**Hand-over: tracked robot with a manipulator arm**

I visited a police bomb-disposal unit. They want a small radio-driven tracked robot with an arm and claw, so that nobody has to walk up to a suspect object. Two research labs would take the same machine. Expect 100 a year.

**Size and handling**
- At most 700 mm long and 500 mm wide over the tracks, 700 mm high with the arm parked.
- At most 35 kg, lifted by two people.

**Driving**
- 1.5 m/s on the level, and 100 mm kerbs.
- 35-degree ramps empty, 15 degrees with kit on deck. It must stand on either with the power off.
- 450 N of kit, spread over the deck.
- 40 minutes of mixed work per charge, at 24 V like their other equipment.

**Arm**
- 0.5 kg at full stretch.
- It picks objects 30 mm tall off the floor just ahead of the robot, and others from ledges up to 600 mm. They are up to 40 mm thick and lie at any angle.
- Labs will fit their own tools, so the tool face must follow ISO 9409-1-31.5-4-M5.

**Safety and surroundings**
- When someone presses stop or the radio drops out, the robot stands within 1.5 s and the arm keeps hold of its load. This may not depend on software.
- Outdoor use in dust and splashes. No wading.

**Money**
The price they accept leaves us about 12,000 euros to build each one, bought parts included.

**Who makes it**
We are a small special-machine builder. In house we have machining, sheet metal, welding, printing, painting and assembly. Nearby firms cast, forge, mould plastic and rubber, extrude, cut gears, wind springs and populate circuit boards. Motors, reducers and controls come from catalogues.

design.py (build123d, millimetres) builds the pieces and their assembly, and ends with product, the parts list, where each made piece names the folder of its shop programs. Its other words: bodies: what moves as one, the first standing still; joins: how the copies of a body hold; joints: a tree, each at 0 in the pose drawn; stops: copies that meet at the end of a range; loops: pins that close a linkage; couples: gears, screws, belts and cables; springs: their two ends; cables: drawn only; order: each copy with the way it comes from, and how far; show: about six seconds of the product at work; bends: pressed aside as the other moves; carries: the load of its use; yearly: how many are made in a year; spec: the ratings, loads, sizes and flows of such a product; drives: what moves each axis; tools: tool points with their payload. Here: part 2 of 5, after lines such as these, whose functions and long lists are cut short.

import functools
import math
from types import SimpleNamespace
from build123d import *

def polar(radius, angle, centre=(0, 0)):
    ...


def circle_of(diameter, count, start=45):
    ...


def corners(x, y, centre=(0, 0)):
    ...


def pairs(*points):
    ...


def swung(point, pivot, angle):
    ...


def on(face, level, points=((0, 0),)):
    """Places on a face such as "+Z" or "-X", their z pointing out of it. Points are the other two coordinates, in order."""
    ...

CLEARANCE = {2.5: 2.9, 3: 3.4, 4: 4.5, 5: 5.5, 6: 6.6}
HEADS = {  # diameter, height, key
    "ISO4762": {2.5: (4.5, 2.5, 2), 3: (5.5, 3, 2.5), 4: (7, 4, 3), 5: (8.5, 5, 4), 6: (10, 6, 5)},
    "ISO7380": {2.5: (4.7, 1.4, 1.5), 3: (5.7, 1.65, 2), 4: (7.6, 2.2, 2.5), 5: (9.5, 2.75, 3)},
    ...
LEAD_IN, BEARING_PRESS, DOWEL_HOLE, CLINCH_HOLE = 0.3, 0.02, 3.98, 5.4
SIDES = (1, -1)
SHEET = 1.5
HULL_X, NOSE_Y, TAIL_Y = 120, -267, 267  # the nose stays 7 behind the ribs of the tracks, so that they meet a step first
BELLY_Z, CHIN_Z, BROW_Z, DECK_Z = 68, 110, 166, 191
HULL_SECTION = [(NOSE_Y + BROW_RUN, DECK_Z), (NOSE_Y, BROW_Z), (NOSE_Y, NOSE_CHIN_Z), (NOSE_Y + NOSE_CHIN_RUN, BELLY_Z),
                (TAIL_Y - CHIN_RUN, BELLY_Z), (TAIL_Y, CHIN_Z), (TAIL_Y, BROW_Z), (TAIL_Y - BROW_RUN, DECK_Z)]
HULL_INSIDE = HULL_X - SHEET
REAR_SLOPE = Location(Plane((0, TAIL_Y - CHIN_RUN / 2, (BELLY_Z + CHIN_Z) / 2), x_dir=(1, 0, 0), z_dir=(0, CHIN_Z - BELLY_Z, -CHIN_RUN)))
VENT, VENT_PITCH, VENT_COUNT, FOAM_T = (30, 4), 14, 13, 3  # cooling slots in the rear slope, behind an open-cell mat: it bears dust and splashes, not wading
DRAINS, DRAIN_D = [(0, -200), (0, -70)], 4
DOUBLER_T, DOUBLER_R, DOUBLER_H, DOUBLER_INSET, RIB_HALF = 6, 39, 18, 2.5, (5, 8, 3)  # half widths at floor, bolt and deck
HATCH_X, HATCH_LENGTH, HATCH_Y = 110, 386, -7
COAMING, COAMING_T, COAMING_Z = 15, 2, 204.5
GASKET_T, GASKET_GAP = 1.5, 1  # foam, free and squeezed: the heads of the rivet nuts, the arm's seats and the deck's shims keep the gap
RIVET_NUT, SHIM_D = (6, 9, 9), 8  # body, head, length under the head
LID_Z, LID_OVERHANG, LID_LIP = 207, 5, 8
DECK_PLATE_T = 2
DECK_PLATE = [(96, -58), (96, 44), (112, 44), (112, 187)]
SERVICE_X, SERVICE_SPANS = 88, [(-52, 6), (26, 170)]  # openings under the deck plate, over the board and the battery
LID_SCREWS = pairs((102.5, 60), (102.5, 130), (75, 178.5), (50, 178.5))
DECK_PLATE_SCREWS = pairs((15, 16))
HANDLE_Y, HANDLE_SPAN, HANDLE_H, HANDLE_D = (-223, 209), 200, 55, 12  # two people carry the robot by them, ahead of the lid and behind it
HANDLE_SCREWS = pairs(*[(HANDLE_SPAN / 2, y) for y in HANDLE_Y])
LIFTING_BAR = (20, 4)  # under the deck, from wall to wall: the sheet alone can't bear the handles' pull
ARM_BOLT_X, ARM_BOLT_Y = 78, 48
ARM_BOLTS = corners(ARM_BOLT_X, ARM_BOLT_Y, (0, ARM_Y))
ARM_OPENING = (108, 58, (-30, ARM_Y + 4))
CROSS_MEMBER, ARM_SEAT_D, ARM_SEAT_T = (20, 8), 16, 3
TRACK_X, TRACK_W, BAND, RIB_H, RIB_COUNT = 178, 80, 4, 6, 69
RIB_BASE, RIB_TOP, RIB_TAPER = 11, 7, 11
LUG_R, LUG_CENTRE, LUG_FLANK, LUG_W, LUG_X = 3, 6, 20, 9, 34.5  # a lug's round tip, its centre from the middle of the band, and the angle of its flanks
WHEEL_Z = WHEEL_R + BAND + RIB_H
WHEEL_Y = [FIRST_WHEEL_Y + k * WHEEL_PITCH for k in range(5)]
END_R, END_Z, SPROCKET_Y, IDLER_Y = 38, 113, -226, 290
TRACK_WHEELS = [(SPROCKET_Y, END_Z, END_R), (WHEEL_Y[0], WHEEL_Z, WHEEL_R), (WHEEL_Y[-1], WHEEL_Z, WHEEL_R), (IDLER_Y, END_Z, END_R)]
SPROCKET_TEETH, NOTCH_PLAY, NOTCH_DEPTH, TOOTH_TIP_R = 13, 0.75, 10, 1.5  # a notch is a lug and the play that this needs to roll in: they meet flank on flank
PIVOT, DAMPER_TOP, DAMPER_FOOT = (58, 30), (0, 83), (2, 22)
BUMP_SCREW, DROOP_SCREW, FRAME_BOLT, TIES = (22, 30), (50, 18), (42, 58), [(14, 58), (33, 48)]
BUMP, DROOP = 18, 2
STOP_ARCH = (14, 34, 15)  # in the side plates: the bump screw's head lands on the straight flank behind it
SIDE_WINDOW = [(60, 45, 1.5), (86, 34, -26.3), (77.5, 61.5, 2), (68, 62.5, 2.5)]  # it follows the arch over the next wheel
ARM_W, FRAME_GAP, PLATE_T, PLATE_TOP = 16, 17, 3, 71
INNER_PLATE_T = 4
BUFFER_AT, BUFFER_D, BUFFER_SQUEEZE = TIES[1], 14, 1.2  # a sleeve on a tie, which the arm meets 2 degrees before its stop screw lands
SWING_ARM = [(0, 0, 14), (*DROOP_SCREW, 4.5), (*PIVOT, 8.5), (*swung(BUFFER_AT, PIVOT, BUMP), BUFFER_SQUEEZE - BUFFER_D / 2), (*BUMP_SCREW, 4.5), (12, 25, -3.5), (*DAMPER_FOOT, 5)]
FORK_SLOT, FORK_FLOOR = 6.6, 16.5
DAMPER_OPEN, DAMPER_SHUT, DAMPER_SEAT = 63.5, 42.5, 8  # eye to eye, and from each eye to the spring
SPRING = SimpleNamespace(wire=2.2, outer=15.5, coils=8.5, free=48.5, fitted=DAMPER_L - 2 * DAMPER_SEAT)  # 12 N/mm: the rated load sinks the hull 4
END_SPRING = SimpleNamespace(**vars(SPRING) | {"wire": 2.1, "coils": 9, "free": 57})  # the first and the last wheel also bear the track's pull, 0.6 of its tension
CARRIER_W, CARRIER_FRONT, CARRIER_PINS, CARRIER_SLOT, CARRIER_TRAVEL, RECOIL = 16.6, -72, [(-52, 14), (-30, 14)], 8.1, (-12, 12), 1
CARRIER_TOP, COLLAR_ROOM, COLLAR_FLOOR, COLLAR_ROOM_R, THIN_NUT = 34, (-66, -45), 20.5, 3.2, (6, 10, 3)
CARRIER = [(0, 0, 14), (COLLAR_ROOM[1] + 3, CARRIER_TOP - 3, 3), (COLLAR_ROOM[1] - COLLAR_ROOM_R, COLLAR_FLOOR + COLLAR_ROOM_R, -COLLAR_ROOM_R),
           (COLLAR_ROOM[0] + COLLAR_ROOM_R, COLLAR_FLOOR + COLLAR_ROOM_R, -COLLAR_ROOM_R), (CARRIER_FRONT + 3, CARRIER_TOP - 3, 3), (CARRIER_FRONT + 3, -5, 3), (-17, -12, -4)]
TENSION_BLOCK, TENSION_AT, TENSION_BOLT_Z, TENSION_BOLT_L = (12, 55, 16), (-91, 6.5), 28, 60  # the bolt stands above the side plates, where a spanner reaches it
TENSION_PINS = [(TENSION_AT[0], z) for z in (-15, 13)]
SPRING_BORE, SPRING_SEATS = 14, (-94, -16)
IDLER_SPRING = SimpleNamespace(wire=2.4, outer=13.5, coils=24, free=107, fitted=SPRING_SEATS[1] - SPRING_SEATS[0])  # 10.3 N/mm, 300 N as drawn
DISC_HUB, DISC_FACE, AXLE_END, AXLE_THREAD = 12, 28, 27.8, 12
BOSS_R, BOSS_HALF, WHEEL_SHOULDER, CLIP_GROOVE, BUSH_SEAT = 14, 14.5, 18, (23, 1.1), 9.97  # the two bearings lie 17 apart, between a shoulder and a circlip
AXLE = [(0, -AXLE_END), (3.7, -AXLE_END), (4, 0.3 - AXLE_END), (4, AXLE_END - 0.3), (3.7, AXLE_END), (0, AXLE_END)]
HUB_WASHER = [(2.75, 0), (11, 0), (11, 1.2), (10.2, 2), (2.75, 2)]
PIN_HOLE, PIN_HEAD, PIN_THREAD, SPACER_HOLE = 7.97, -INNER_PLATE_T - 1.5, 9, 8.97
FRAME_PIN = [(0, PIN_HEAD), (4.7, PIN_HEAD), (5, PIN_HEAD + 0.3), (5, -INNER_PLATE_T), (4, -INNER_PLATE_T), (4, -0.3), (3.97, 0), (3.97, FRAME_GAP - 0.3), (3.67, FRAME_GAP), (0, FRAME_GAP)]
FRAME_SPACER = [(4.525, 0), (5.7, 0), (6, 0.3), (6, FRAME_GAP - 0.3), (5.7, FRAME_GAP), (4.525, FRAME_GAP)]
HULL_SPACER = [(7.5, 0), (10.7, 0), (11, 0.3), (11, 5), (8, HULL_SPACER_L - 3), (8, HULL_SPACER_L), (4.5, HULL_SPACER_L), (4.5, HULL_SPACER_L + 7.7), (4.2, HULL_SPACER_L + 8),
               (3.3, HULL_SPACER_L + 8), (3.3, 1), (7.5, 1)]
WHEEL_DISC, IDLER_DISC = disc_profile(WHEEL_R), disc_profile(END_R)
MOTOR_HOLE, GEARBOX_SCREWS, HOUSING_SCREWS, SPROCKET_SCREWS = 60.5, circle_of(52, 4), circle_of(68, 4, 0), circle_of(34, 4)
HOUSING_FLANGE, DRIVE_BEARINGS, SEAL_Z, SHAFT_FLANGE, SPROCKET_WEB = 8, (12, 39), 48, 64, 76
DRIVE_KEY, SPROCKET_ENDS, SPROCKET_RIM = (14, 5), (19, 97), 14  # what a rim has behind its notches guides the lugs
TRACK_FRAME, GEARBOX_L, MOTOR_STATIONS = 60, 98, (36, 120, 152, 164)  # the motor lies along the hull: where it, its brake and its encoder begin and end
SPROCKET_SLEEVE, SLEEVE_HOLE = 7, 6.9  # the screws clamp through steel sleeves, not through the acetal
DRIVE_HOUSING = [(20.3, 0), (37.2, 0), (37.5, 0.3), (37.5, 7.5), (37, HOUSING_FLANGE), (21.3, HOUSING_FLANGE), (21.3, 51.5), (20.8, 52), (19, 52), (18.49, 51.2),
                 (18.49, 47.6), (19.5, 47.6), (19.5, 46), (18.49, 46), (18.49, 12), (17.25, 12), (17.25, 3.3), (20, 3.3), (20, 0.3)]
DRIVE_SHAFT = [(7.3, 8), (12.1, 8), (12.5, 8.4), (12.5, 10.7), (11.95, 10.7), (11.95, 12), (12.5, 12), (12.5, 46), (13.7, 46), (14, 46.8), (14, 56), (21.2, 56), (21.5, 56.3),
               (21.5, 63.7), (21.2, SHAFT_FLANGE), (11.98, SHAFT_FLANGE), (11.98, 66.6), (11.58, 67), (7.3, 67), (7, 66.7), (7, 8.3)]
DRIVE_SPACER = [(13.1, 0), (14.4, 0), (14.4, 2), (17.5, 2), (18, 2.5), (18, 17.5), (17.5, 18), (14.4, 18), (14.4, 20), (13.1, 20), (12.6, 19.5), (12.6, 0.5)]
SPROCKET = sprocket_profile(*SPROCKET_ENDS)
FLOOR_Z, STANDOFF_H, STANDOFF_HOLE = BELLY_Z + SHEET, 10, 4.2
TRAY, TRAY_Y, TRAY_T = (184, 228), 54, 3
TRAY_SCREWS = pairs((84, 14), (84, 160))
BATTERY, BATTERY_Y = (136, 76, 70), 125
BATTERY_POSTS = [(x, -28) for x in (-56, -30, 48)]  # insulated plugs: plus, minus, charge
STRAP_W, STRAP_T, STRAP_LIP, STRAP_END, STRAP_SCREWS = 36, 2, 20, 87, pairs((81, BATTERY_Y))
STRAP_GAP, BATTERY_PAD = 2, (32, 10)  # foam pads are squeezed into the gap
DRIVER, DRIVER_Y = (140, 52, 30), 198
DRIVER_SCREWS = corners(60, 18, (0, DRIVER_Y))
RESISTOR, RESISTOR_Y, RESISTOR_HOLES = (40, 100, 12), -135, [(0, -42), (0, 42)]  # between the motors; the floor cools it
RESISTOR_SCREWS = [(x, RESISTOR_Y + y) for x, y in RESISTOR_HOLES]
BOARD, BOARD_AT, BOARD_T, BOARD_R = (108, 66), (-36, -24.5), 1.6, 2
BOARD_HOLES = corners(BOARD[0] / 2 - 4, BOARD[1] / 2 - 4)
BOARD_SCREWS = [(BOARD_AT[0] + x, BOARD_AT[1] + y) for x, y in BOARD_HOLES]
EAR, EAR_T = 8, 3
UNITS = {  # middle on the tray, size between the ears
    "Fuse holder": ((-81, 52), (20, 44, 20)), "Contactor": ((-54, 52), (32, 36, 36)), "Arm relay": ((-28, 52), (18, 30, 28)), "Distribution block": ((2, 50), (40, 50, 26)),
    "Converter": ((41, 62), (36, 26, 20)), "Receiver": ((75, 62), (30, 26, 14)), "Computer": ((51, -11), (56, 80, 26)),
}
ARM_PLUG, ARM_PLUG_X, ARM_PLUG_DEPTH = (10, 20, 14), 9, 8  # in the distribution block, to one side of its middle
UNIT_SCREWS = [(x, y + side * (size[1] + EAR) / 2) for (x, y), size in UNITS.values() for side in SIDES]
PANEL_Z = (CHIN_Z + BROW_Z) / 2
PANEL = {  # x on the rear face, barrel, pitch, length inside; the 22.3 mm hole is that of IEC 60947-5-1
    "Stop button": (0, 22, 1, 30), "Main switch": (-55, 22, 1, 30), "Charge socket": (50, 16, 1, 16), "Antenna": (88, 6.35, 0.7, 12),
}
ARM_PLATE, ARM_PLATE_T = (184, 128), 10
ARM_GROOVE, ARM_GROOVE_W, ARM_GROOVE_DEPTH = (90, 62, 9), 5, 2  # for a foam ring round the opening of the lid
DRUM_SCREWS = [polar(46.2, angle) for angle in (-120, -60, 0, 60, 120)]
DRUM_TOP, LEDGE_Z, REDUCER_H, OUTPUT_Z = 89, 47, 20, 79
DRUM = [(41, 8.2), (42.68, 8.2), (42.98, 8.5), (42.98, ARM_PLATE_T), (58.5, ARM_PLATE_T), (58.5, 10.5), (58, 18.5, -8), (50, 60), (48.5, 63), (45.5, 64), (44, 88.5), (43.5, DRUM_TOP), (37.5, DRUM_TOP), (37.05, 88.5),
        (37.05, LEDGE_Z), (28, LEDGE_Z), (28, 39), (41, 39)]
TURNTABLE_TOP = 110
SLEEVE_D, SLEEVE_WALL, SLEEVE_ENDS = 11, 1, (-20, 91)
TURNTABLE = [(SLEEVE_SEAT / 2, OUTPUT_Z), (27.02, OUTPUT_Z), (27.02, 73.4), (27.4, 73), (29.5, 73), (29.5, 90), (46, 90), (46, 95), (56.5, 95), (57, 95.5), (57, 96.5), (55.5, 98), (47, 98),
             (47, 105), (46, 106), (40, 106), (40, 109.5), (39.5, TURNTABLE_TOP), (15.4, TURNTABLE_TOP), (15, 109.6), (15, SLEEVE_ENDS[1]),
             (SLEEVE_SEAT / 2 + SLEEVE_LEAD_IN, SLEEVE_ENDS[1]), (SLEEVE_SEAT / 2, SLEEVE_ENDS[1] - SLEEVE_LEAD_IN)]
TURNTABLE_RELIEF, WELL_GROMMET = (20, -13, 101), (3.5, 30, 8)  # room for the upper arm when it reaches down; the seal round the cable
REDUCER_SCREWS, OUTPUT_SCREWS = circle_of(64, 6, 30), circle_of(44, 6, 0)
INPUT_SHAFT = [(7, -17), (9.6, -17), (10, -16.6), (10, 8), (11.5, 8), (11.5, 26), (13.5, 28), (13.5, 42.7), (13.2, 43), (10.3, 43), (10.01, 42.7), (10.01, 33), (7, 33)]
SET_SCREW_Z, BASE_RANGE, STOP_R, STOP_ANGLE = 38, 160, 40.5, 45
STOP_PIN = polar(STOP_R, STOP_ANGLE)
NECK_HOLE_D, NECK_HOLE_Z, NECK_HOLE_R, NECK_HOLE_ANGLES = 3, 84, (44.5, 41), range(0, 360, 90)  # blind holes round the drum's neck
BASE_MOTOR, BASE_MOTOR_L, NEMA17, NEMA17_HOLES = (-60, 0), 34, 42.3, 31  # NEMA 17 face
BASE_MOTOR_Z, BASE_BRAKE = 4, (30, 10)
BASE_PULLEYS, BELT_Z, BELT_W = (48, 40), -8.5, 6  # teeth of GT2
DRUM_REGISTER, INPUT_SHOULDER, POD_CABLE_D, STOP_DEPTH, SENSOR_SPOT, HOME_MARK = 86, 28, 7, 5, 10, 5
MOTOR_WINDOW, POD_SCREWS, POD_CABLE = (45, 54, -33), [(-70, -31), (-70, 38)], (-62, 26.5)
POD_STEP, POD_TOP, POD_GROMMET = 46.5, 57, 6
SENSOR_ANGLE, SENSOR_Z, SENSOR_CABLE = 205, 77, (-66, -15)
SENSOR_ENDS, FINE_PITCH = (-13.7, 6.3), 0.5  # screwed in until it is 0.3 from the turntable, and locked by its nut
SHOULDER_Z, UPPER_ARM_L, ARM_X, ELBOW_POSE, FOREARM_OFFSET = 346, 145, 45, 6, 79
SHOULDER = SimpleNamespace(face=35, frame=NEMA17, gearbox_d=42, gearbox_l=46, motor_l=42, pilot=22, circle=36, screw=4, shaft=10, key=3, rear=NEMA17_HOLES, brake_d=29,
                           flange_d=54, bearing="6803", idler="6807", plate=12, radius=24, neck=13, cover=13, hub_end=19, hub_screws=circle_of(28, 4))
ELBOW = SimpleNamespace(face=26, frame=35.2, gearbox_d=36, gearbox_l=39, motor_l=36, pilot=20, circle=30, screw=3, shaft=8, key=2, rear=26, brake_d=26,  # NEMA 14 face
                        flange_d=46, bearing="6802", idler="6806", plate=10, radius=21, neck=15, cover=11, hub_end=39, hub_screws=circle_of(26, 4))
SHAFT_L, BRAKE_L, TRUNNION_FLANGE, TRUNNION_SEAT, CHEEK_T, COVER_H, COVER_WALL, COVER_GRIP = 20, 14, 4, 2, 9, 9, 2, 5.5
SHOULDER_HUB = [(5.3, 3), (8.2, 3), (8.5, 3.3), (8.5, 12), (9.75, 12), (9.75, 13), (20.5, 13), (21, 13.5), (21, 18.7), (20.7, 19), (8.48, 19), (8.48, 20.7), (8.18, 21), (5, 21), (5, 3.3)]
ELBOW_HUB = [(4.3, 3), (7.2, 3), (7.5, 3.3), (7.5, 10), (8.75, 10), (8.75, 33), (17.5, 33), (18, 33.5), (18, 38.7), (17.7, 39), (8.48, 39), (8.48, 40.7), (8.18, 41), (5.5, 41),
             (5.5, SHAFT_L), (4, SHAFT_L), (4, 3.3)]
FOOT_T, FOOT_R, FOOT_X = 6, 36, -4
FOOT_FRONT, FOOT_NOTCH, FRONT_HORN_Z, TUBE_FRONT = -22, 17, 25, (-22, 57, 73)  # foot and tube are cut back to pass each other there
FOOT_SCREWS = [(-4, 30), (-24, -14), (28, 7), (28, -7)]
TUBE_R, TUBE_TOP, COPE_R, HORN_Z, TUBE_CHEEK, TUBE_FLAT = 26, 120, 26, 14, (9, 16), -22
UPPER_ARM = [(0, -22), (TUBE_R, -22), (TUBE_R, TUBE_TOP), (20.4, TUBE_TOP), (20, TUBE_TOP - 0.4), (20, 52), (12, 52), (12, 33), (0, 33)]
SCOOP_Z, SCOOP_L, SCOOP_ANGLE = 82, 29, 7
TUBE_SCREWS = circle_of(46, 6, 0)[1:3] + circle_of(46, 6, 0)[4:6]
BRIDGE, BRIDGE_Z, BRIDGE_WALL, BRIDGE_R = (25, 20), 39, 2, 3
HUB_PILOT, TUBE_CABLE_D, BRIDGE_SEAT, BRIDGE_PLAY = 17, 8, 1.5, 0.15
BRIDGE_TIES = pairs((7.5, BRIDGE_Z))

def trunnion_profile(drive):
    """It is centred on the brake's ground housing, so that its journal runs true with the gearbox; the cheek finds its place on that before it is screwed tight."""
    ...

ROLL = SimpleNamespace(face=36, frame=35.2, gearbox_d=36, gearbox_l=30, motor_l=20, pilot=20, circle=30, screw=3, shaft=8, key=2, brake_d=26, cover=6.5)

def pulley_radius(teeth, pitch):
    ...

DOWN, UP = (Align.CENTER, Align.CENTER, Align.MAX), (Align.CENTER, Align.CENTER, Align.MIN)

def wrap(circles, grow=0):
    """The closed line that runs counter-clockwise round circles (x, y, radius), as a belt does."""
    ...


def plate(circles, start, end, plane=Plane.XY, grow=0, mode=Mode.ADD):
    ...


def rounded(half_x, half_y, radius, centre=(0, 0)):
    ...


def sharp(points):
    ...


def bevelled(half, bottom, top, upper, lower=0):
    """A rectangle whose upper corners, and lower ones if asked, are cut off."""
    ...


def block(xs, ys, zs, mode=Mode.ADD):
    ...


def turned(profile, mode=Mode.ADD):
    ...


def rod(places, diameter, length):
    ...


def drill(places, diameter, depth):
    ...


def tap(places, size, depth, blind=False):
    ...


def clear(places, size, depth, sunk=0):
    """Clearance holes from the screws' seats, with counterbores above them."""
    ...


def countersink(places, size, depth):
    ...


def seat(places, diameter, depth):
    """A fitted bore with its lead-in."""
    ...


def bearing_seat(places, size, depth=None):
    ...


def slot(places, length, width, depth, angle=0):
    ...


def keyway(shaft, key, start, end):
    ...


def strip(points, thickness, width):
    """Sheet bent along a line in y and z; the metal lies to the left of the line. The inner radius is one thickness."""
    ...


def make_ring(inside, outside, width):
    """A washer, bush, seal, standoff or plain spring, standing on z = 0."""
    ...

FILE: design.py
@functools.cache
def make_circlip(inside, outside, width, lugs=0):
    """lugs: the radius that its eyes reach; a spiral ring has none."""
    with BuildPart() as part:
        add(make_ring(inside, outside, width))
        if lugs:
            near, far = sorted((lugs, (inside if 2 * lugs > outside else outside) / 2))
            with BuildSketch():
                Circle(far)
                Circle(near, mode=Mode.SUBTRACT)
                with Locations((far, 0)):
                    Rectangle(far, 11, mode=Mode.INTERSECT)
            extrude(amount=width)
            drill(on("+Z", width, [polar((near + far) / 2, side * 400 / (near + far)) for side in (1, -1)]), 2, width)
        block((0, outside), (-1.5, 1.5), (0, width), Mode.SUBTRACT)
    return part.part


def make_clinch_nut():
    with BuildPart() as part:
        turned([(2, -0.9), (2.7, -0.9), (2.7, 0), (3.95, 0), (3.95, 2), (2, 2)])
    return part.part


def make_rivet_nut():  # the bulge that sets it under the sheet is left off
    body, head, length = RIVET_NUT
    with BuildPart() as part:
        turned([(2, -length), (body / 2, -length), (body / 2, 0), (head / 2, 0), (head / 2, GASKET_GAP), (2.3, GASKET_GAP), (2.3, -3.5), (2, -3.5)])
    return part.part


# ================================================================ hull
def at_stations(*points):
    """Where points of a station lie along one side, as y and z."""
    return [(y + dy, WHEEL_Z + dz) for y in WHEEL_Y for dy, dz in points]


def round_drive(points):
    return [(SPROCKET_Y + dy, END_Z + dz) for dy, dz in points]


def round_idler(points):
    return [(IDLER_Y + dy, END_Z + dz) for dy, dz in points]


def make_hull_floor():
    ridge = BROW_Z - SHEET * math.sqrt(0.5)
    with BuildPart() as part:
        strip([(NOSE_Y, ridge), *HULL_SECTION[2:6], (TAIL_Y, ridge)], SHEET, 2 * HULL_INSIDE)
        drill(on("+Z", FLOOR_Z, TRAY_SCREWS), 7.1, SHEET)
        clear(on("+Z", FLOOR_Z, DRIVER_SCREWS + RESISTOR_SCREWS), 4, SHEET)
        drill(on("+Z", FLOOR_Z, DRAINS), DRAIN_D, SHEET)
        slot([REAR_SLOPE * place for place in GridLocations(VENT_PITCH, 1, VENT_COUNT, 1).local_locations], *VENT, SHEET, 90)
        for x, barrel, _, _ in PANEL.values():
            drill(on("+Y", TAIL_Y, [(x, PANEL_Z)]), barrel + 0.3, SHEET)
    return part.part


def make_hull_deck():
    with BuildPart() as part:
        strip([*HULL_SECTION[6:], *HULL_SECTION[:2]], SHEET, 2 * HULL_INSIDE)
        plate(sharp(corners(HATCH_X, HATCH_LENGTH / 2, (0, HATCH_Y))), DECK_Z - SHEET, DECK_Z, mode=Mode.SUBTRACT)
        clear(on("+Z", DECK_Z, HANDLE_SCREWS), 6, SHEET)
    return part.part


def make_hull_side():
    with BuildPart() as part:
        with BuildSketch() as outline:
            Polygon(*HULL_SECTION, align=None)
            fillet(outline.vertices(), 2 * SHEET)
        extrude(amount=SHEET)
        drill(on("+Z", SHEET, round_drive([(0, 0)])), MOTOR_HOLE, SHEET)
        clear(on("+Z", SHEET, round_drive(HOUSING_SCREWS)), 4, SHEET)
        clear(on("+Z", SHEET, at_stations(FRAME_BOLT)), 6, SHEET)
    return part.part


def make_doubler():  # a ring for the drive, a rail along the frame bolts, and a rib from floor to deck at each
    bolts = at_stations(FRAME_BOLT)
    flank = list(zip(RIB_HALF, (BELLY_Z, bolts[0][1], DECK_Z)))
    with BuildPart() as part:
        with BuildSketch(mode=Mode.PRIVATE) as wall:
            Polygon(*HULL_SECTION, align=None)
            offset(amount=-DOUBLER_INSET)
        with BuildSketch():
            with Locations((SPROCKET_Y, END_Z)):
                Circle(DOUBLER_R)
            with Locations(((SPROCKET_Y + bolts[-1][0]) / 2, bolts[0][1])):
                SlotCenterToCenter(bolts[-1][0] - SPROCKET_Y, DOUBLER_H)
            with Locations(*[(y, 0) for y, _ in bolts]):
                Polygon(*flank, *[(-y, z) for y, z in reversed(flank)], align=None)
            add(wall.sketch, mode=Mode.INTERSECT)
        extrude(amount=DOUBLER_T)
        drill(on("+Z", DOUBLER_T, round_drive([(0, 0)])), MOTOR_HOLE, DOUBLER_T)
        tap(on("+Z", DOUBLER_T, round_drive(HOUSING_SCREWS)), 4, DOUBLER_T)
        tap(on("+Z", DOUBLER_T, bolts), 6, DOUBLER_T)
    return part.part


def coaming_angle(length):
    """Steel angle along x, its corner on the axis, mitred at both ends."""
    plate(sharp([(0, 0), (COAMING, 0), (COAMING, COAMING_T), (COAMING_T, COAMING_T), (COAMING_T, COAMING), (0, COAMING)]), -length / 2, length / 2, Plane.YZ)
    plate(sharp([(-length / 2, 0), (length / 2, 0), (0, length / 2)]), 0, COAMING, mode=Mode.INTERSECT)


def make_side_coaming(side):
    """On the left the angle runs to the front, on the right to the rear."""
    with BuildPart() as part:
        coaming_angle(HATCH_LENGTH)
        along = lambda points: [(side * (HATCH_Y - y), HATCH_X - x) for x, y in points if x > HATCH_X - COAMING]
        drill(on("-Z", 0, along(LID_SCREWS)), RIVET_NUT[0], COAMING_T)
    return part.part


def make_left_coaming():
    return make_side_coaming(1)


def make_right_coaming():
    return make_side_coaming(-1)


def make_end_coaming():
    with BuildPart() as part:
        coaming_angle(2 * HATCH_X)
        drill(on("-Z", 0, [(x, COAMING / 2) for x, _ in LID_SCREWS if abs(x) < HATCH_X - COAMING]), RIVET_NUT[0], COAMING_T)
    return part.part


def make_cross_member():
    with BuildPart() as part:
        Box(2 * (HATCH_X - COAMING_T), *CROSS_MEMBER, align=DOWN)
        tap(on("+Z", 0, pairs((ARM_BOLT_X, 0))), 6, CROSS_MEMBER[1])
    return part.part


def make_lifting_bar():
    with BuildPart() as part:
        Box(2 * HULL_INSIDE, *LIFTING_BAR, align=DOWN)
        clear(on("+Z", 0, pairs((HANDLE_SPAN / 2, 0))), 6, LIFTING_BAR[1])
    return part.part


def make_arm_seat():
    return make_ring(CLEARANCE[6], ARM_SEAT_D, ARM_SEAT_T)


def make_lid_gasket():
    with BuildPart() as part:
        plate(rounded(HATCH_X + 1, HATCH_LENGTH / 2 + 1, 3, (0, HATCH_Y)), 0, GASKET_T)
        plate(rounded(HATCH_X - COAMING, HATCH_LENGTH / 2 - COAMING, 3, (0, HATCH_Y)), 0, GASKET_T, mode=Mode.SUBTRACT)
        drill(on("+Z", GASKET_T, LID_SCREWS), RIVET_NUT[1] + 0.3, GASKET_T)
    return part.part


def service_openings(start, end, shift=0):
    for front, rear in SERVICE_SPANS:
        plate(rounded(SERVICE_X, (rear - front) / 2, 4, (0, (front + rear) / 2 + shift)), start, end, mode=Mode.SUBTRACT)


def make_lid():
    half_x, half_y, bend = HATCH_X + LID_OVERHANG, HATCH_LENGTH / 2 + LID_OVERHANG, 2 * SHEET
    with BuildPart() as part:
        strip([(half_y, -LID_LIP), (half_y, 0), (-half_y, 0), (-half_y, -LID_LIP)], SHEET, 2 * (half_x - bend))
        with BuildPart(mode=Mode.PRIVATE) as sides:
            strip([(half_x, -LID_LIP), (half_x, 0), (-half_x, 0), (-half_x, -LID_LIP)], SHEET, 2 * (half_y - bend))
        add(sides.part, rotation=(0, 0, 90))
        top = lambda points: on("+Z", 0, [(x, y - HATCH_Y) for x, y in points])
        clear(top(LID_SCREWS), 4, SHEET)
        clear(top(ARM_BOLTS), 6, SHEET)
        drill(top(DECK_PLATE_SCREWS), CLINCH_HOLE, SHEET)
        length, width, (x, y) = ARM_OPENING
        plate(rounded(length / 2, width / 2, 8, (x, y - HATCH_Y)), -SHEET, 0, mode=Mode.SUBTRACT)
        service_openings(-SHEET, 0, -HATCH_Y)
    return part.part


def deck_plate_blank(thickness):
    with BuildSketch() as outline:
        Polygon(*DECK_PLATE, *[(-x, y) for x, y in reversed(DECK_PLATE)], align=None)
        fillet(outline.vertices(), 3)
    extrude(outline.sketch, thickness)


def make_deck_plate():
    with BuildPart() as part:
        deck_plate_blank(DECK_PLATE_T)
        clear(on("+Z", DECK_PLATE_T, LID_SCREWS + DECK_PLATE_SCREWS), 4, DECK_PLATE_T)
    return part.part


def make_deck_gasket():
    with BuildPart() as part:
        deck_plate_blank(GASKET_T)
        service_openings(0, GASKET_T)
        drill(on("+Z", GASKET_T, LID_SCREWS + DECK_PLATE_SCREWS), SHIM_D + 0.3, GASKET_T)
    return part.part


def make_vent_filter():
    with BuildPart() as part:
        plate(rounded(VENT_PITCH * VENT_COUNT / 2 + 3, VENT[0] / 2 + 6, 3), -FOAM_T, 0)
    return part.part


def make_handle():
    top, half = HANDLE_H - HANDLE_D / 2, HANDLE_SPAN / 2
    with BuildPart() as part:
        with BuildLine() as path:
            FilletPolyline((0, -half, 0), (0, -half, top), (0, half, top), (0, half, 0), radius=HANDLE_D)
        with BuildSketch(Plane((0, -half, 0))):
            Circle(HANDLE_D / 2)
        sweep(path=path.line)
        tap(on("-Z", 0, [(0, -half), (0, half)]), 6, 14)
    return part.part


# ================================================================ running gear
@functools.cache
def make_wheel_disc():
    with BuildPart() as part:
        turned(WHEEL_DISC)
    return part.part


@functools.cache
def make_idler_disc():
    with BuildPart() as part:
        turned(IDLER_DISC)
    return part.part


@functools.cache
def make_hub_washer():
    with BuildPart() as part:
        turned(HUB_WASHER)
    return part.part


@functools.cache
def make_frame_pin():
    with BuildPart() as part:
        turned(FRAME_PIN)
        tap(on("+Z", FRAME_GAP), 4, PIN_THREAD, blind=True)
    return part.part


@functools.cache
def make_frame_spacer():
    with BuildPart() as part:
        turned(FRAME_SPACER)
    return part.part


@functools.cache
def make_hull_spacer():
    with BuildPart() as part:
        turned(HULL_SPACER)
    return part.part


@functools.cache
def make_drive_spacer():
    with BuildPart() as part:
        turned(DRIVE_SPACER)
    return part.part


def along_track():
    """A place at each pitch of the band's middle line, the first at the front of the sprocket: x runs along the band, y points in."""
    cord = wrap(TRACK_WHEELS, BAND / 2)
    first = cord.param_at_point((SPROCKET_Y - END_R - BAND / 2, END_Z, 0))
    spots = [(first + k / RIB_COUNT) % 1 for k in range(RIB_COUNT)]
    return [Location(Plane(cord.position_at(u), x_dir=cord.tangent_at(u), z_dir=(0, 0, 1))) for u in spots]


def lug_section(play=0):
    """From inside the band to the lug's tip."""
    root, flank = BAND / 4, math.radians(LUG_FLANK)
    half = (LUG_R + play) / math.cos(flank) + (LUG_CENTRE - root) * math.tan(flank)
    return [(-half, root, 0), (half, root, 0), (0, LUG_CENTRE, LUG_R + play)]


@functools.cache
def make_track():  # a round belt as bought, here as it lies on its wheels; the cord in the middle of the band is left out
    half, end = BAND / 2, TRACK_W / 2 - 0.5
    with BuildPart() as rib:
        plate(sharp([(-RIB_BASE / 2, -half), (-RIB_TOP / 2, -half - RIB_H), (RIB_TOP / 2, -half - RIB_H), (RIB_BASE / 2, -half), (RIB_BASE / 2, 0), (-RIB_BASE / 2, 0)]), -end, end)
        plate(sharp([(0, -end), (0, end), (-half - 1, end), (-half - RIB_H, end - RIB_TAPER), (-half - RIB_H, RIB_TAPER - end), (-half - 1, -end)]),
              -RIB_BASE, RIB_BASE, Plane.YZ, mode=Mode.INTERSECT)
    with BuildPart() as lug:
        plate(lug_section(), -LUG_W / 2, LUG_W / 2)
    with BuildPart() as part:
        plate(TRACK_WHEELS, -TRACK_W / 2, TRACK_W / 2, grow=BAND)
        plate(TRACK_WHEELS, -TRACK_W / 2, TRACK_W / 2, mode=Mode.SUBTRACT)
        add([place * rib.part for place in along_track()] + [place * Pos(0, 0, side * LUG_X) * lug.part for side in SIDES for place in along_track()])
    return part.part


def side_plate_blank(thickness):
    """An arch over each wheel, a tab for each damper, a spur behind each droop screw, and a tail for the idler."""
    head = HEADS["ISO4762"][4][0] / 2
    spur = swung(DROOP_SCREW, PIVOT, DROOP)[0] + head
    below = [(-2, 38, -13), (*STOP_ARCH[:2], -STOP_ARCH[2]), (spur - 4, 21.5, -4), (spur + 3, 15, 3), (*PIVOT, 10)]
    above = [(24, PLATE_TOP + 2, -2), (21, 81, 3), (*DAMPER_TOP, 7), (-10, PLATE_TOP + 2, -2)]
    at = lambda y, circles: [(y + dy, WHEEL_Z + dz, r) for dy, dz, r in circles]
    tail = [(IDLER_Y + dy, END_Z + dz, r) for dy, dz, r in ((CARRIER_TRAVEL[0], 0, -BOSS_R - 1), (*CARRIER_PINS[1], 7), (-90, 21, 5), (-99, 20, -3))]
    outline = [*at(WHEEL_Y[0], [(-13, 67, 4), (-14, 52, 4)]), *(c for y in WHEEL_Y for c in at(y, below)), *tail,
               *at(WHEEL_Y[-1], above[2:]), *(c for y in reversed(WHEEL_Y[:-1]) for c in at(y, above))]
    plate(outline, 0, thickness)
    slot(on("+Z", thickness, at_stations((55, 53))[:-1]), 23, 4, thickness, 62)
    for y in WHEEL_Y[:-1]:
        plate(at(y, SIDE_WINDOW), 0, thickness, mode=Mode.SUBTRACT)


# at the last wheel, the tension block's lower pin is the tie
FRAME_PINS = at_stations(BUFFER_AT, PIVOT, DAMPER_TOP) + at_stations(TIES[0])[:-1] + round_idler(CARRIER_PINS + TENSION_PINS)


@functools.cache
def make_outer_plate():
    with BuildPart() as part:
        side_plate_blank(PLATE_T)
        drill(on("+Z", PLATE_T, at_stations((-4, 64), (3, 60))), 3.5, PLATE_T)
        clear(on("+Z", PLATE_T, FRAME_PINS), 4, PLATE_T)
        clear(on("+Z", PLATE_T, at_stations(FRAME_BOLT)), 6, PLATE_T)
    return part.part


@functools.cache
def make_inner_plate():
    with BuildPart() as part:
        side_plate_blank(INNER_PLATE_T)
        drill(on("+Z", INNER_PLATE_T, FRAME_PINS), PIN_HOLE, INNER_PLATE_T)
        drill(on("+Z", INNER_PLATE_T, at_stations(FRAME_BOLT)), SPACER_HOLE, INNER_PLATE_T)
    return part.part


def wheel_boss():
    rod(on("+Z", -BOSS_HALF), 2 * BOSS_R, 2 * BOSS_HALF)
    bearing_seat(on("+Z", BOSS_HALF), "608", BOSS_HALF + DISC_HUB)
    drill(on("+Z", BOSS_HALF), WHEEL_SHOULDER, 2 * BOSS_HALF)
    drill(on("+Z", DISC_HUB + CLIP_GROOVE[1]), *CLIP_GROOVE)


@functools.cache
def make_swing_arm():
    half = ARM_W / 2
    with BuildPart() as part:
        plate(SWING_ARM, -half, half)
        wheel_boss()
        seat(on("+Z", half, [PIVOT]), BUSH_SEAT, ARM_W)
        tap(on("+Z", half, [DAMPER_FOOT, BUMP_SCREW, DROOP_SCREW]), 4, ARM_W)
        slot(on("+Y", 30, [(-2, 0)]), 26, FORK_SLOT, 30 - FORK_FLOOR)
    return part.part


@functools.cache
def make_idler_carrier():
    half, (front, y), (rear, _) = CARRIER_W / 2, *CARRIER_PINS
    front, rear = front - CARRIER_TRAVEL[1], rear - CARRIER_TRAVEL[0]
    with BuildPart() as part:
        plate(CARRIER, -half, half)
        wheel_boss()
        slot(on("+Z", half, [((front + rear) / 2, y)]), rear - front + CARRIER_SLOT, CARRIER_SLOT, CARRIER_W)
        drill(on("-X", CARRIER_FRONT), SPRING_BORE, SPRING_SEATS[1] - CARRIER_FRONT)
        clear(on("-X", CARRIER_FRONT, [(TENSION_BOLT_Z, 0)]), 6, COLLAR_ROOM[0] - CARRIER_FRONT)
    return part.part


@functools.cache
def make_tension_block():
    (thickness, _, width), (x, y) = TENSION_BLOCK, TENSION_AT
    with BuildPart() as part:
        Box(*TENSION_BLOCK)
        drill(on("+Z", width / 2, [(0, pin - y) for _, pin in TENSION_PINS]), CARRIER_SLOT, width)
        tap(on("+X", thickness / 2, [(TENSION_BOLT_Z - y, 0)]), 6, thickness)
        drill(on("+X", thickness / 2, [(-y, 0)]), SPRING_BORE, x + thickness / 2 - SPRING_SEATS[0])
    return part.part


@functools.cache
def make_wheel_axle():
    with BuildPart() as part:
        turned(AXLE)
        tap(on("+Z", AXLE_END) + on("-Z", -AXLE_END), 5, AXLE_THREAD, blind=True)
    return part.part

@functools.cache
def make_damper_body():
    """Hangs from its eye at the origin, along -z; the eye's bush spans the frame."""
    end, seat_r = DAMPER_SEAT - DAMPER_SHUT, SPRING.outer / 2
    with BuildPart() as part:
        turned([(0, end), (4.5, end), (4.5, -DAMPER_SEAT - 2), (5.4, -DAMPER_SEAT - 2), (5.4, -DAMPER_SEAT), (seat_r, -DAMPER_SEAT), (seat_r, 1.5 - DAMPER_SEAT), (4, 1.5 - DAMPER_SEAT), (4, -3), (0, -3)])
        rod(on("+X", 0.2 - FRAME_GAP / 2), 11.5, FRAME_GAP - 0.4)
        drill(on("+X", FRAME_GAP / 2), 8.05, FRAME_GAP)
        drill(on("-Z", end), 4.1, -end - 5.5)
    return part.part


@functools.cache
def make_damper_rod():
    with BuildPart() as part:
        turned([(0, 3), (3, 3), (3, DAMPER_SEAT - 1.5), (2, DAMPER_SEAT - 1.5), (2, DAMPER_SHUT - 6), (0, DAMPER_SHUT - 6)])
        rod(on("+X", -3.1), 8, 6.2)
        drill(on("+X", 4), 4.1, 8)
    return part.part


@functools.cache
def make_spring_retainer():
    """Slotted: it is pushed on the rod from the side once the spring is over the eye, and its rim keeps it in the spring."""
    with BuildPart() as part:
        turned([(2.05, -1.5), (SPRING.outer / 2, -1.5), (SPRING.outer / 2, 0), (5.4, 0), (5.4, 1.5), (4.7, 1.5), (4.7, 0), (2.05, 0)])
        block((0, SPRING.outer), (-2.05, 2.05), (-1.5, 1.5), Mode.SUBTRACT)
    return part.part


def coil_spring(spring):
    return make_ring(spring.outer - 2 * spring.wire, spring.outer, spring.fitted)


def make_damper_spring():
    return coil_spring(SPRING)


def make_end_damper_spring():
    return coil_spring(END_SPRING)


def make_idler_spring():
    return coil_spring(IDLER_SPRING)


@functools.cache
def make_drive_housing():  # its face takes a 60 mm gearbox: pilot 40, four M5 on 52
    with BuildPart() as part:
        turned(DRIVE_HOUSING)
        clear(on("+Z", HOUSING_FLANGE, GEARBOX_SCREWS), 5, HOUSING_FLANGE)
        clear(on("+Z", HOUSING_FLANGE, HOUSING_SCREWS), 4, HOUSING_FLANGE)
    return part.part


@functools.cache
def make_drive_shaft():
    with BuildPart() as part:
        turned(DRIVE_SHAFT)
        keyway(*DRIVE_KEY, 0, SHAFT_FLANGE + 3)
        tap(on("+Z", SHAFT_FLANGE, SPROCKET_SCREWS), 5, 8)
    return part.part


@functools.cache
def make_sprocket():
    with BuildSketch() as teeth:
        Circle(END_R)
        with PolarLocations(END_R + BAND / 2, SPROCKET_TEETH, start_angle=-90):
            add(Face(wrap(lug_section(NOTCH_PLAY))), rotation=90, mode=Mode.SUBTRACT)
        fillet(teeth.edges().filter_by(GeomType.LINE).vertices().sort_by_distance((0, 0, 0))[-2 * SPROCKET_TEETH:], TOOTH_TIP_R)
    with BuildSketch() as notches:
        Circle(END_R + BAND)
        add(teeth.sketch, mode=Mode.SUBTRACT)
    with BuildPart() as part:
        turned(SPROCKET)
        for end, inward in zip(SPROCKET_ENDS, SIDES):
            extrude(Pos(0, 0, end) * notches.sketch, NOTCH_DEPTH, dir=(0, 0, inward), mode=Mode.SUBTRACT)
        drill(on("+Z", SPROCKET_WEB, SPROCKET_SCREWS), SLEEVE_HOLE, SPROCKET_WEB - SHAFT_FLANGE)
    return part.part


@functools.cache
def make_track_gearbox():
    r = TRACK_FRAME / 2
    with BuildPart() as part:
        turned([(0, -GEARBOX_L), (r, -GEARBOX_L), (r, 0), (19.98, 0), (19.98, 3), (7.2, 3), (7.2, -7.95), (9.2, -7.95), (9.2, -12), (0, -12)])
        block((-r, r), (0, MOTOR_STATIONS[0]), (-GEARBOX_L, TRACK_FRAME - GEARBOX_L))
        tap(on("+Z", 0, GEARBOX_SCREWS), 5, 10)
    return part.part


@functools.cache
def make_motor_section(k):
    """The track motor (0), its brake (1) and its encoder (2)."""
    with BuildPart() as part:
        plate(bevelled(TRACK_FRAME / 2, -GEARBOX_L, TRACK_FRAME - GEARBOX_L, 4, 4), -MOTOR_STATIONS[k], -MOTOR_STATIONS[k + 1], Plane.XZ)
    return part.part


@functools.cache
def make_output_shaft(diameter, key, length, start=0, tapped=0):
    """A gearbox's keyed shaft, from inside its face."""
    with BuildPart() as part:
        rod(on("+Z", -12), diameter, length + 12)
        rod(on("+Z", -12), diameter + 4, 4)
        block((0, diameter / 2 + 0.4 * key), (-key / 2, key / 2), (start, length - 1))
        if tapped:
            tap(on("+Z", length), tapped, 10)
    return part.part


# ================================================================ electrics in the hull
def make_tray():
    with BuildPart() as part:
        plate(rounded(TRAY[0] / 2, TRAY[1] / 2, 5, (0, TRAY_Y)), -TRAY_T, 0)
        clear(on("+Z", 0, TRAY_SCREWS), 4, TRAY_T)
        drill(on("+Z", 0, STRAP_SCREWS), CLINCH_HOLE, TRAY_T)
        tap(on("+Z", 0, UNIT_SCREWS), 3, TRAY_T)
        drill(on("+Z", 0, BOARD_SCREWS), STANDOFF_HOLE, TRAY_T)
    return part.part


def make_battery():
    with BuildPart() as part:
        Box(*BATTERY, align=UP)
        fillet(part.edges(), 3)
        rod(on("+Z", BATTERY[2], BATTERY_POSTS), 9, 4)
    return part.part


def make_battery_strap():
    half, depth = (size / 2 + STRAP_GAP + STRAP_T for size in BATTERY[:2])
    top, end = BATTERY[2] + STRAP_GAP + STRAP_T, STRAP_END
    with BuildPart() as part:
        strip([(end, STRAP_T), (half, STRAP_T), (half, top), (-half, top), (-half, STRAP_T), (-end, STRAP_T)], STRAP_T, STRAP_W)
        with BuildPart(mode=Mode.PRIVATE) as tongues:
            strip([(depth, top - STRAP_LIP), (depth, top), (-depth, top), (-depth, top - STRAP_LIP)], STRAP_T, STRAP_W)
        add(tongues.part, rotation=(0, 0, 90))
        clear(on("+Z", STRAP_T, [(0, x) for x, _ in STRAP_SCREWS]), 4, STRAP_T)
    return part.part


@functools.cache
def make_battery_pad():
    with BuildPart() as part:
        plate(rounded(BATTERY_PAD[0] / 2, BATTERY_PAD[1] / 2, 2), 0, FOAM_T)
    return part.part


def make_track_driver():
    length, width, height = DRIVER
    with BuildPart() as part:
        Box(length, width, height - 10, align=UP)
        with Locations((0, 0, height - 10)):
            with Locations((0, 8)), GridLocations(8, 1, 17, 1):
                Box(2, width - 18, 10, align=UP)
            with Locations((0, 6 - width / 2)):
                Box(length - 16, 10, 10, align=UP)
        tap(on("-Z", 0, [(x, y - DRIVER_Y) for x, y in DRIVER_SCREWS]), 4, 8)
    return part.part


def make_braking_resistor():
    with BuildPart() as part:
        Box(*RESISTOR, align=UP)
        chamfer(part.edges().group_by(Axis.Z)[-1].filter_by(Axis.Y), 2)
        tap(on("-Z", 0, RESISTOR_HOLES), 4, 8)
    return part.part


def make_unit(name):
    """A boxed unit with a screw ear at each end and its terminals on top."""
    width, length, height = UNITS[name][1]
    with BuildPart() as part:
        plate(rounded(width / 2, length / 2, 2), 0, height - 3)
        plate(rounded(min(width / 2, 12) - 1, length / 2 + EAR, 3), 0, EAR_T)
        with Locations((0, 0, height - 3)):
            with GridLocations(1, length - 12, 1, 2):
                Box(width - 4, 8, 3, align=UP)
            if name == "Distribution block":
                with Locations((-6, 0)), GridLocations(5, 1, 4, 1):
                    Box(3, length - 30, 3, align=UP)
                with Locations((ARM_PLUG_X, 0)):
                    Box(*ARM_PLUG[:2], ARM_PLUG_DEPTH, align=DOWN, mode=Mode.SUBTRACT)
            elif length > 40:
                with GridLocations(5, 1, int(width // 5) - 1, 1):
                    Box(2, length - 26, 3, align=UP)
        clear(on("+Z", EAR_T, [(0, side * (length + EAR) / 2) for side in SIDES]), 3, EAR_T)
    return part.part


@functools.cache
def make_plug(size):  # its key and its latch are left off
    with BuildPart() as part:
        Box(*size, align=UP)
    return part.part


def make_control_board():
    with BuildPart() as part:
        plate(rounded(BOARD[0] / 2, BOARD[1] / 2, BOARD_R), 0, BOARD_T)
        drill(on("+Z", BOARD_T, BOARD_HOLES), 3.2, BOARD_T)
    return part.part


def make_panel_part(name):
    _, barrel, _, inside = PANEL[name]
    head = {"Stop button": [(15, 0), (15, 6), (9, 7), (9, 13), (19, 14), (19, 20), (13, 25), (0, 26)], "Main switch": [(14, 0), (14, 4), (10, 5), (0, 5)],
            "Charge socket": [(10, 0), (10, 8), (9, 9), (0, 9)], "Antenna": [(6, 0), (6, 14), (4.5, 16), (4, 52), (0, 54)]}[name]
    with BuildPart() as part:
        turned([(0, -inside), (barrel / 2, -inside), (barrel / 2, 0), *head])
        if name == "Main switch":
            block((-3, 3), (-12, 12), (5, 16))
    return part.part


# ================================================================ arm base
def make_arm_plate():
    with BuildPart() as part:
        plate(rounded(ARM_PLATE[0] / 2, ARM_PLATE[1] / 2, 2), 0, ARM_PLATE_T)
        clear(on("+Z", 3.5, corners(ARM_BOLT_X, ARM_BOLT_Y)), 6, 3.5, 6.5)
        seat(on("+Z", ARM_PLATE_T), DRUM_REGISTER, 2)
        bearing_seat(on("+Z", 8), "6804")
        drill(on("+Z", 8), INPUT_SHOULDER, 8)
        clear(on("-Z", 4.4, DRUM_SCREWS), 4, ARM_PLATE_T, 4.4)
        # the motor slides in slots to tension the belt
        plate(rounded(22.4, 21.4, 4.2, BASE_MOTOR), BASE_MOTOR_Z, ARM_PLATE_T, mode=Mode.SUBTRACT)
        slot(on("+Z", ARM_PLATE_T, [BASE_MOTOR]), 25, 22.4, ARM_PLATE_T)
        slot(on("+Z", ARM_PLATE_T, corners(NEMA17_HOLES / 2, NEMA17_HOLES / 2, BASE_MOTOR)), 5.4, 3.4, ARM_PLATE_T)
        drill(on("+Z", ARM_PLATE_T, [POD_CABLE]), POD_CABLE_D, ARM_PLATE_T)
        tap(on("+Z", ARM_PLATE_T, POD_SCREWS), 3, ARM_PLATE_T)
        extrude(gasket_ring(0), ARM_GROOVE_DEPTH, dir=(0, 0, 1), mode=Mode.SUBTRACT)
    return part.part


def gasket_ring(play):
    return Face(wrap(rounded(*ARM_GROOVE), -play), [wrap(rounded(*ARM_GROOVE), play - ARM_GROOVE_W)])


def make_arm_gasket():
    with BuildPart() as part:
        extrude(gasket_ring(0.3), FOAM_T, dir=(0, 0, 1))
    return part.part


SENSOR_PLACE = Rot(0, 0, SENSOR_ANGLE) * on("+X", 43.5, [(0, SENSOR_Z)])[0]


def make_base_drum():
    width, height, depth = MOTOR_WINDOW
    with BuildPart() as part:
        turned(DRUM)
        plate(rounded(width / 2, height, 4.2), -60, depth, Plane.YZ, mode=Mode.SUBTRACT)
        tap(on("-Z", ARM_PLATE_T, DRUM_SCREWS), 4, 10, blind=True)
        tap(on("+Z", LEDGE_Z, REDUCER_SCREWS), 3, 8)
        drill(on("+Z", DRUM_TOP, [STOP_PIN]), DOWEL_HOLE, 8)
        tap([SENSOR_PLACE], 5, 8)
        drill([SENSOR_PLACE * Pos(0, 0, 3)], SENSOR_SPOT, 3)
        drill([Rot(0, 0, angle) * on("+X", NECK_HOLE_R[0], [(0, NECK_HOLE_Z)])[0] for angle in NECK_HOLE_ANGLES], NECK_HOLE_D, NECK_HOLE_R[0] - NECK_HOLE_R[1])
    return part.part


def make_turntable():
    with BuildPart() as part:
        turned(TURNTABLE)
        clear(on("+Z", OUTPUT_Z + 10, OUTPUT_SCREWS), 3, 10, TURNTABLE_TOP)
        tap(on("+Z", TURNTABLE_TOP, FOOT_SCREWS), 4, 9.5, blind=True)
        with BuildSketch(Plane.XY.offset(DRUM_TOP)):  # the stop pin's arc ends 3 degrees past the range
            SlotArc(Edge.make_three_point_arc(*(polar(STOP_R, STOP_ANGLE + angle) for angle in (-BASE_RANGE - 2, 0, BASE_RANGE + 2))), 5.4)
        extrude(amount=STOP_DEPTH, mode=Mode.SUBTRACT)
        drill([SENSOR_PLACE * Pos(0, 0, SENSOR_ENDS[0])], HOME_MARK, 1.1)  # the home mark
        x, y, z = TURNTABLE_RELIEF
        plate(rounded(25, 25, 8.2, (x + 25, y - 25)), z, TURNTABLE_TOP, mode=Mode.SUBTRACT)
    return part.part


def make_reducer_case():
    with BuildPart() as part:
        turned([(10.2, 0), (37, 0), (37, REDUCER_H), (25, REDUCER_H), (25, 8), (10.2, 8)])
        clear(on("+Z", REDUCER_H, REDUCER_SCREWS), 3, REDUCER_H)
    return part.part


def make_reducer_output():
    top = OUTPUT_Z - LEDGE_Z
    with BuildPart() as part:
        turned([(10.2, 8.2), (24.9, 8.2), (24.9, REDUCER_H + 0.2), (27, REDUCER_H + 0.2), (27, top), (10.2, top)])
        tap(on("+Z", top, OUTPUT_SCREWS), 3, 8)
    return part.part


def make_reducer_input():
    with BuildPart() as part:
        turned([(7, -14), (10, -14), (10, 10), (10.1, 10), (10.1, 30), (7, 30)])
        block((9.5, 11), (-5, 5), (-14, -4), Mode.SUBTRACT)
    return part.part


def make_input_shaft():
    with BuildPart() as part:
        turned(INPUT_SHAFT)
        tap(on("+X", 14, [(0, SET_SCREW_Z)]), 4, 6)
    return part.part


def make_cable_sleeve():
    with BuildPart() as part:
        rod(on("+Z", SLEEVE_ENDS[0]), SLEEVE_D, SLEEVE_ENDS[1] - SLEEVE_ENDS[0])
        drill(on("+Z", SLEEVE_ENDS[1]), SLEEVE_D - 2 * SLEEVE_WALL, SLEEVE_ENDS[1] - SLEEVE_ENDS[0])
    return part.part


def motor_body(frame, start, end):
    plate(bevelled(frame / 2, -frame / 2, frame / 2, 4, 4), start, end)


def make_base_motor():
    with BuildPart() as part:
        motor_body(NEMA17, 0, BASE_MOTOR_L)
        rod(on("-Z", 0), 22, 2)
        drill(on("-Z", -2), 5.2, 14)
        tap(on("-Z", 0, corners(NEMA17_HOLES / 2, NEMA17_HOLES / 2)), 3, 5)
    return part.part


def make_base_brake():
    with BuildPart() as part:
        rod(on("+Z", 0), *BASE_BRAKE)
    return part.part


def make_base_driver():
    with BuildPart() as part:
        plate(rounded(17, 17, 6), 0, 2)
        block((-8, 4), (9, 17), (2, 6.5))
        block((-10, -2), (-17, -9), (2, 6.5))
        block((-5, 5), (-5, 5), (2, 4))
    return part.part


def make_base_rotor():
    with BuildPart() as part:
        rod(on("+Z", -21), 5, 33)
        block((2, 3), (-3, 3), (-21, -6), Mode.SUBTRACT)
    return part.part


def make_gt2_pulley(teeth, bore, hub):
    """Flanged, with a set screw in its hub; the belt runs from z = 0. Its teeth are left off"""
    r = pulley_radius(teeth, 2)
    with BuildPart() as part:
        turned([(bore / 2, -8.5), (hub / 2, -8.5), (hub / 2, -1.5), (r + 2, -1.5), (r + 2, -0.5), (r, -0.5), (r, BELT_W + 0.5), (r + 2, BELT_W + 0.5), (r + 2, BELT_W + 1.5), (bore / 2, BELT_W + 1.5)])
        tap(on("+X", hub / 2, [(0, -5)]), 3, hub / 2)
    return part.part


def make_belt(radii, centres, back, width):  # its teeth are left off
    with BuildPart() as part:
        wheels = [(0, 0, radii[0]), (-centres, 0, radii[1])]
        plate(wheels, 0, width, grow=back)
        plate(wheels, 0, width, mode=Mode.SUBTRACT)
    return part.part


def make_pod_cover():
    lower = [(-30, -25.5, 0), (-30, 33, 0), (-76, 24, 9), (-76, -16.5, 9)]
    upper = [(-30, -25.5, 0), (-30, 33, 0), (-69, 20, 13), (-69, -12.5, 13)]
    step, top = POD_STEP, POD_TOP
    with BuildPart() as part:
        plate(upper, ARM_PLATE_T, top)
        fillet(part.edges().group_by(Axis.Z)[-1], 3)
        plate(lower, ARM_PLATE_T, step)
        for x, y in POD_SCREWS:
            plate([(x, y, 5), (x, y - math.copysign(5, y), 5)], ARM_PLATE_T, ARM_PLATE_T + 3)
        plate([(-20, -23.5, 0), (-20, 31, 0), *[(x, y, r - COVER_WALL) for x, y, r in lower[2:]]], ARM_PLATE_T, step - COVER_WALL, mode=Mode.SUBTRACT)
        plate([(-20, -23.5, 0), (-20, 31, 0), *[(x, y, r - COVER_WALL) for x, y, r in upper[2:]]], ARM_PLATE_T, top - COVER_WALL, mode=Mode.SUBTRACT)
        turned([(0, 0), (58.8, 0), (58.8, 10.8), (58, 18.5, -7.7), (50.3, top + 1), (0, top + 1)], Mode.SUBTRACT)
        clear(on("+Z", ARM_PLATE_T + 3, POD_SCREWS), 3, 3)
        drill(on("+Z", top, [SENSOR_CABLE]), POD_GROMMET, 4)
    return part.part


def make_pod_grommet():
    with BuildPart() as part:
        turned([(1.5, -COVER_WALL), (POD_GROMMET / 2, -COVER_WALL), (POD_GROMMET / 2, 0), (4.5, 0), (4, 1.5), (1.5, 1.5)])
    return part.part


def make_home_sensor():
    with BuildPart() as part:
        rod(on("+Z", SENSOR_ENDS[0]), 5, SENSOR_ENDS[1] - SENSOR_ENDS[0])
    return part.part


# ================================================================ shoulder and elbow
def make_gearbox(drive):
    """The planetary gearbox with the motor's front cap; the origin is the middle of its face."""
    with BuildPart() as part:
        rod(on("-Z", 0), drive.gearbox_d, drive.gearbox_l)
        rod(on("+Z", 0), drive.pilot - 0.04, 2)
        motor_body(drive.frame, -drive.gearbox_l - 5, -drive.gearbox_l)
        drill(on("+Z", 2), drive.shaft + 0.2, 14)
        drill(on("+Z", -7.95), drive.shaft + 4.2, 4.05)
        tap(on("+Z", 0, circle_of(drive.circle, 4)), drive.screw, 8)
    return part.part


def make_stepper(drive):
    front, rear, half = -drive.gearbox_l - 5, -drive.gearbox_l - drive.motor_l, drive.frame / 2
    with BuildPart() as part:
        motor_body(drive.frame, rear, front)
        if drive is ROLL:  # the bus comes in at one side and leaves at the other
            for side in SIDES:
                block((side * half, side * (half + 5)), (-7, 3), (front - 14, front - 6))
        else:
            block((-3, 3), (-half - 5.5, -half), (front - 11, front - 2))
            tap(on("-Z", rear, corners(drive.rear / 2, drive.rear / 2)), 3, 5)
    return part.part


def motor_rear(drive):
    return Pos(0, 0, -drive.gearbox_l - drive.motor_l) * Rot(0, 180, 0)


def make_brake(drive):
    with BuildPart() as part:
        r = drive.brake_d / 2
        turned([(0, 0), (r, 0), (r, 8), (r - 2, 8), (r - 2, 9), (r, 9), (r, 11), (r - 2, 11), (r - 2, 12), (r, 12), (r, BRAKE_L), (0, BRAKE_L)])
    return part.part


def make_joint_driver(drive):
    with BuildPart() as part:
        Cylinder(drive.brake_d / 2 - 0.3, 2, align=UP)
        block((-4, 4), (-4, 4), (2, 3))
        block((-3, 3), (-drive.brake_d / 2 + 1, -7), (2, drive.cover - COVER_WALL - 0.5))
    return part.part


def make_trunnion(drive):
    with BuildPart() as part:
        turned(trunnion_profile(drive))
        clear(on("+Z", TRUNNION_SEAT, corners(drive.rear / 2, drive.rear / 2)), 3, TRUNNION_SEAT, TRUNNION_FLANGE - TRUNNION_SEAT)
    return part.part


def make_shoulder_trunnion():
    return make_trunnion(SHOULDER)


def make_elbow_trunnion():
    return make_trunnion(ELBOW)


def make_hub(drive, profile):
    with BuildPart() as part:
        turned(profile)
        keyway(drive.shaft, drive.key, 0, drive.hub_end + 2)
        tap(on("+Z", drive.hub_end, drive.hub_screws), 4, 6)
    return part.part


def make_shoulder_hub():
    return make_hub(SHOULDER, SHOULDER_HUB)


def make_elbow_hub():
    return make_hub(ELBOW, ELBOW_HUB)


def bracket_upright(drive, way, face, foot, sunk):
    """The plate that takes a gearbox on one face and the output bearing in the other, round the x axis."""
    fillet_r = 4.2
    hollow = -math.sqrt((drive.radius + fillet_r) ** 2 - (drive.neck + fillet_r) ** 2) - 0.05
    plate([(0, 0, drive.radius), (-drive.neck - fillet_r, hollow, -fillet_r), (-drive.neck, foot, 0), (drive.neck, foot, 0), (drive.neck + fillet_r, hollow, -fillet_r)],
          face, face + way * drive.plate, Plane.YZ)
    out, outer = "+X" if way > 0 else "-X", face + way * drive.plate
    drill(on(out, outer), drive.pilot, drive.plate)
    bearing_seat(on(out, outer), drive.bearing)
    clear(on(out, outer - way * sunk, circle_of(drive.circle, 4)), drive.screw, drive.plate - sunk, sunk)


def make_shoulder_bracket():
    bottom = LID_Z + TURNTABLE_TOP - SHOULDER_Z
    top, neck = bottom + FOOT_T, SHOULDER.neck
    with BuildPart() as part:
        plate([(FOOT_X, 0, FOOT_R), (24, -23.5, 0), (29.2, -neck - 5.2, -5.2), (SHOULDER.face + 1, -neck, 0), (SHOULDER.face + 1, neck, 0), (29.2, neck + 5.2, -5.2), (24, 23.5, 0)], bottom, top)
        block((-2 * FOOT_R, FOOT_R), (-2 * FOOT_R, FOOT_FRONT), (bottom, top), Mode.SUBTRACT)
        plate(rounded(20, 10, 5.2, (FOOT_NOTCH + 20, -neck - 10)), bottom, top, mode=Mode.SUBTRACT)
        rod(on("-Z", bottom), 29.96, 2)
        bracket_upright(SHOULDER, 1, SHOULDER.face, bottom, 4.4)
        slot(on("+Z", top, [(-25, 0)]), 60, 9, FOOT_T + 2)
        countersink(on("+Z", top, FOOT_SCREWS), 4, FOOT_T)
    return part.part


def bridge_seat(start, end, plane=Plane.XY):
    plate(rounded(BRIDGE[0] / 2, BRIDGE[1] / 2, BRIDGE_R, (0, BRIDGE_Z)), start, end, plane, BRIDGE_PLAY, Mode.SUBTRACT)


SCOOP = Pos(TUBE_R, 0, SCOOP_Z) * Rot(0, -SCOOP_ANGLE, 0)


def make_upper_arm():
    inner, outer = TUBE_CHEEK
    with BuildPart() as part:
        turned(UPPER_ARM)
        block((-TUBE_R, inner), (-TUBE_R, TUBE_R), (-TUBE_R, HORN_Z), Mode.SUBTRACT)
        block((-TUBE_R, inner), (-TUBE_R, 0), (0, FRONT_HORN_Z), Mode.SUBTRACT)
        drill(on("+X", inner), 2 * COPE_R, 2 * TUBE_R)
        block((outer, TUBE_R), (-TUBE_R, TUBE_R), (-TUBE_R, 25), Mode.SUBTRACT)
        front, straight, full = TUBE_FRONT
        plate([(0, 0, 22), (TUBE_R + 1, 40, 0), (TUBE_R + 1, TUBE_TOP, 0), (-TUBE_R - 1, TUBE_TOP, 0), (-TUBE_R - 1, full, 0), (front - 10, straight, -10)],
              -TUBE_R - 1, TUBE_R + 1, Plane.YZ, mode=Mode.INTERSECT)
        block((-TUBE_R, TUBE_FLAT), (-TUBE_R, TUBE_R), (0, BRIDGE_Z + BRIDGE[1] / 2 + 1.5), Mode.SUBTRACT)
        bridge_seat(TUBE_FLAT, TUBE_FLAT + BRIDGE_SEAT, Plane.YZ)
        with Locations(SCOOP):
            Box(10, 2 * TUBE_R, SCOOP_L, align=(Align.MIN, Align.CENTER, Align.MIN), mode=Mode.SUBTRACT)
        seat(on("-X", inner), HUB_PILOT, outer - inner)
        countersink(on("+X", outer, SHOULDER.hub_screws), 4, outer - inner)
        tap(on("-X", TUBE_FLAT, BRIDGE_TIES), 4, 17)
        drill(on("-X", TUBE_FLAT, [(0, BRIDGE_Z)]), TUBE_CABLE_D, 17)
        tap(on("+Z", TUBE_TOP, TUBE_SCREWS), 3, 7.5, blind=True)
    return part.part
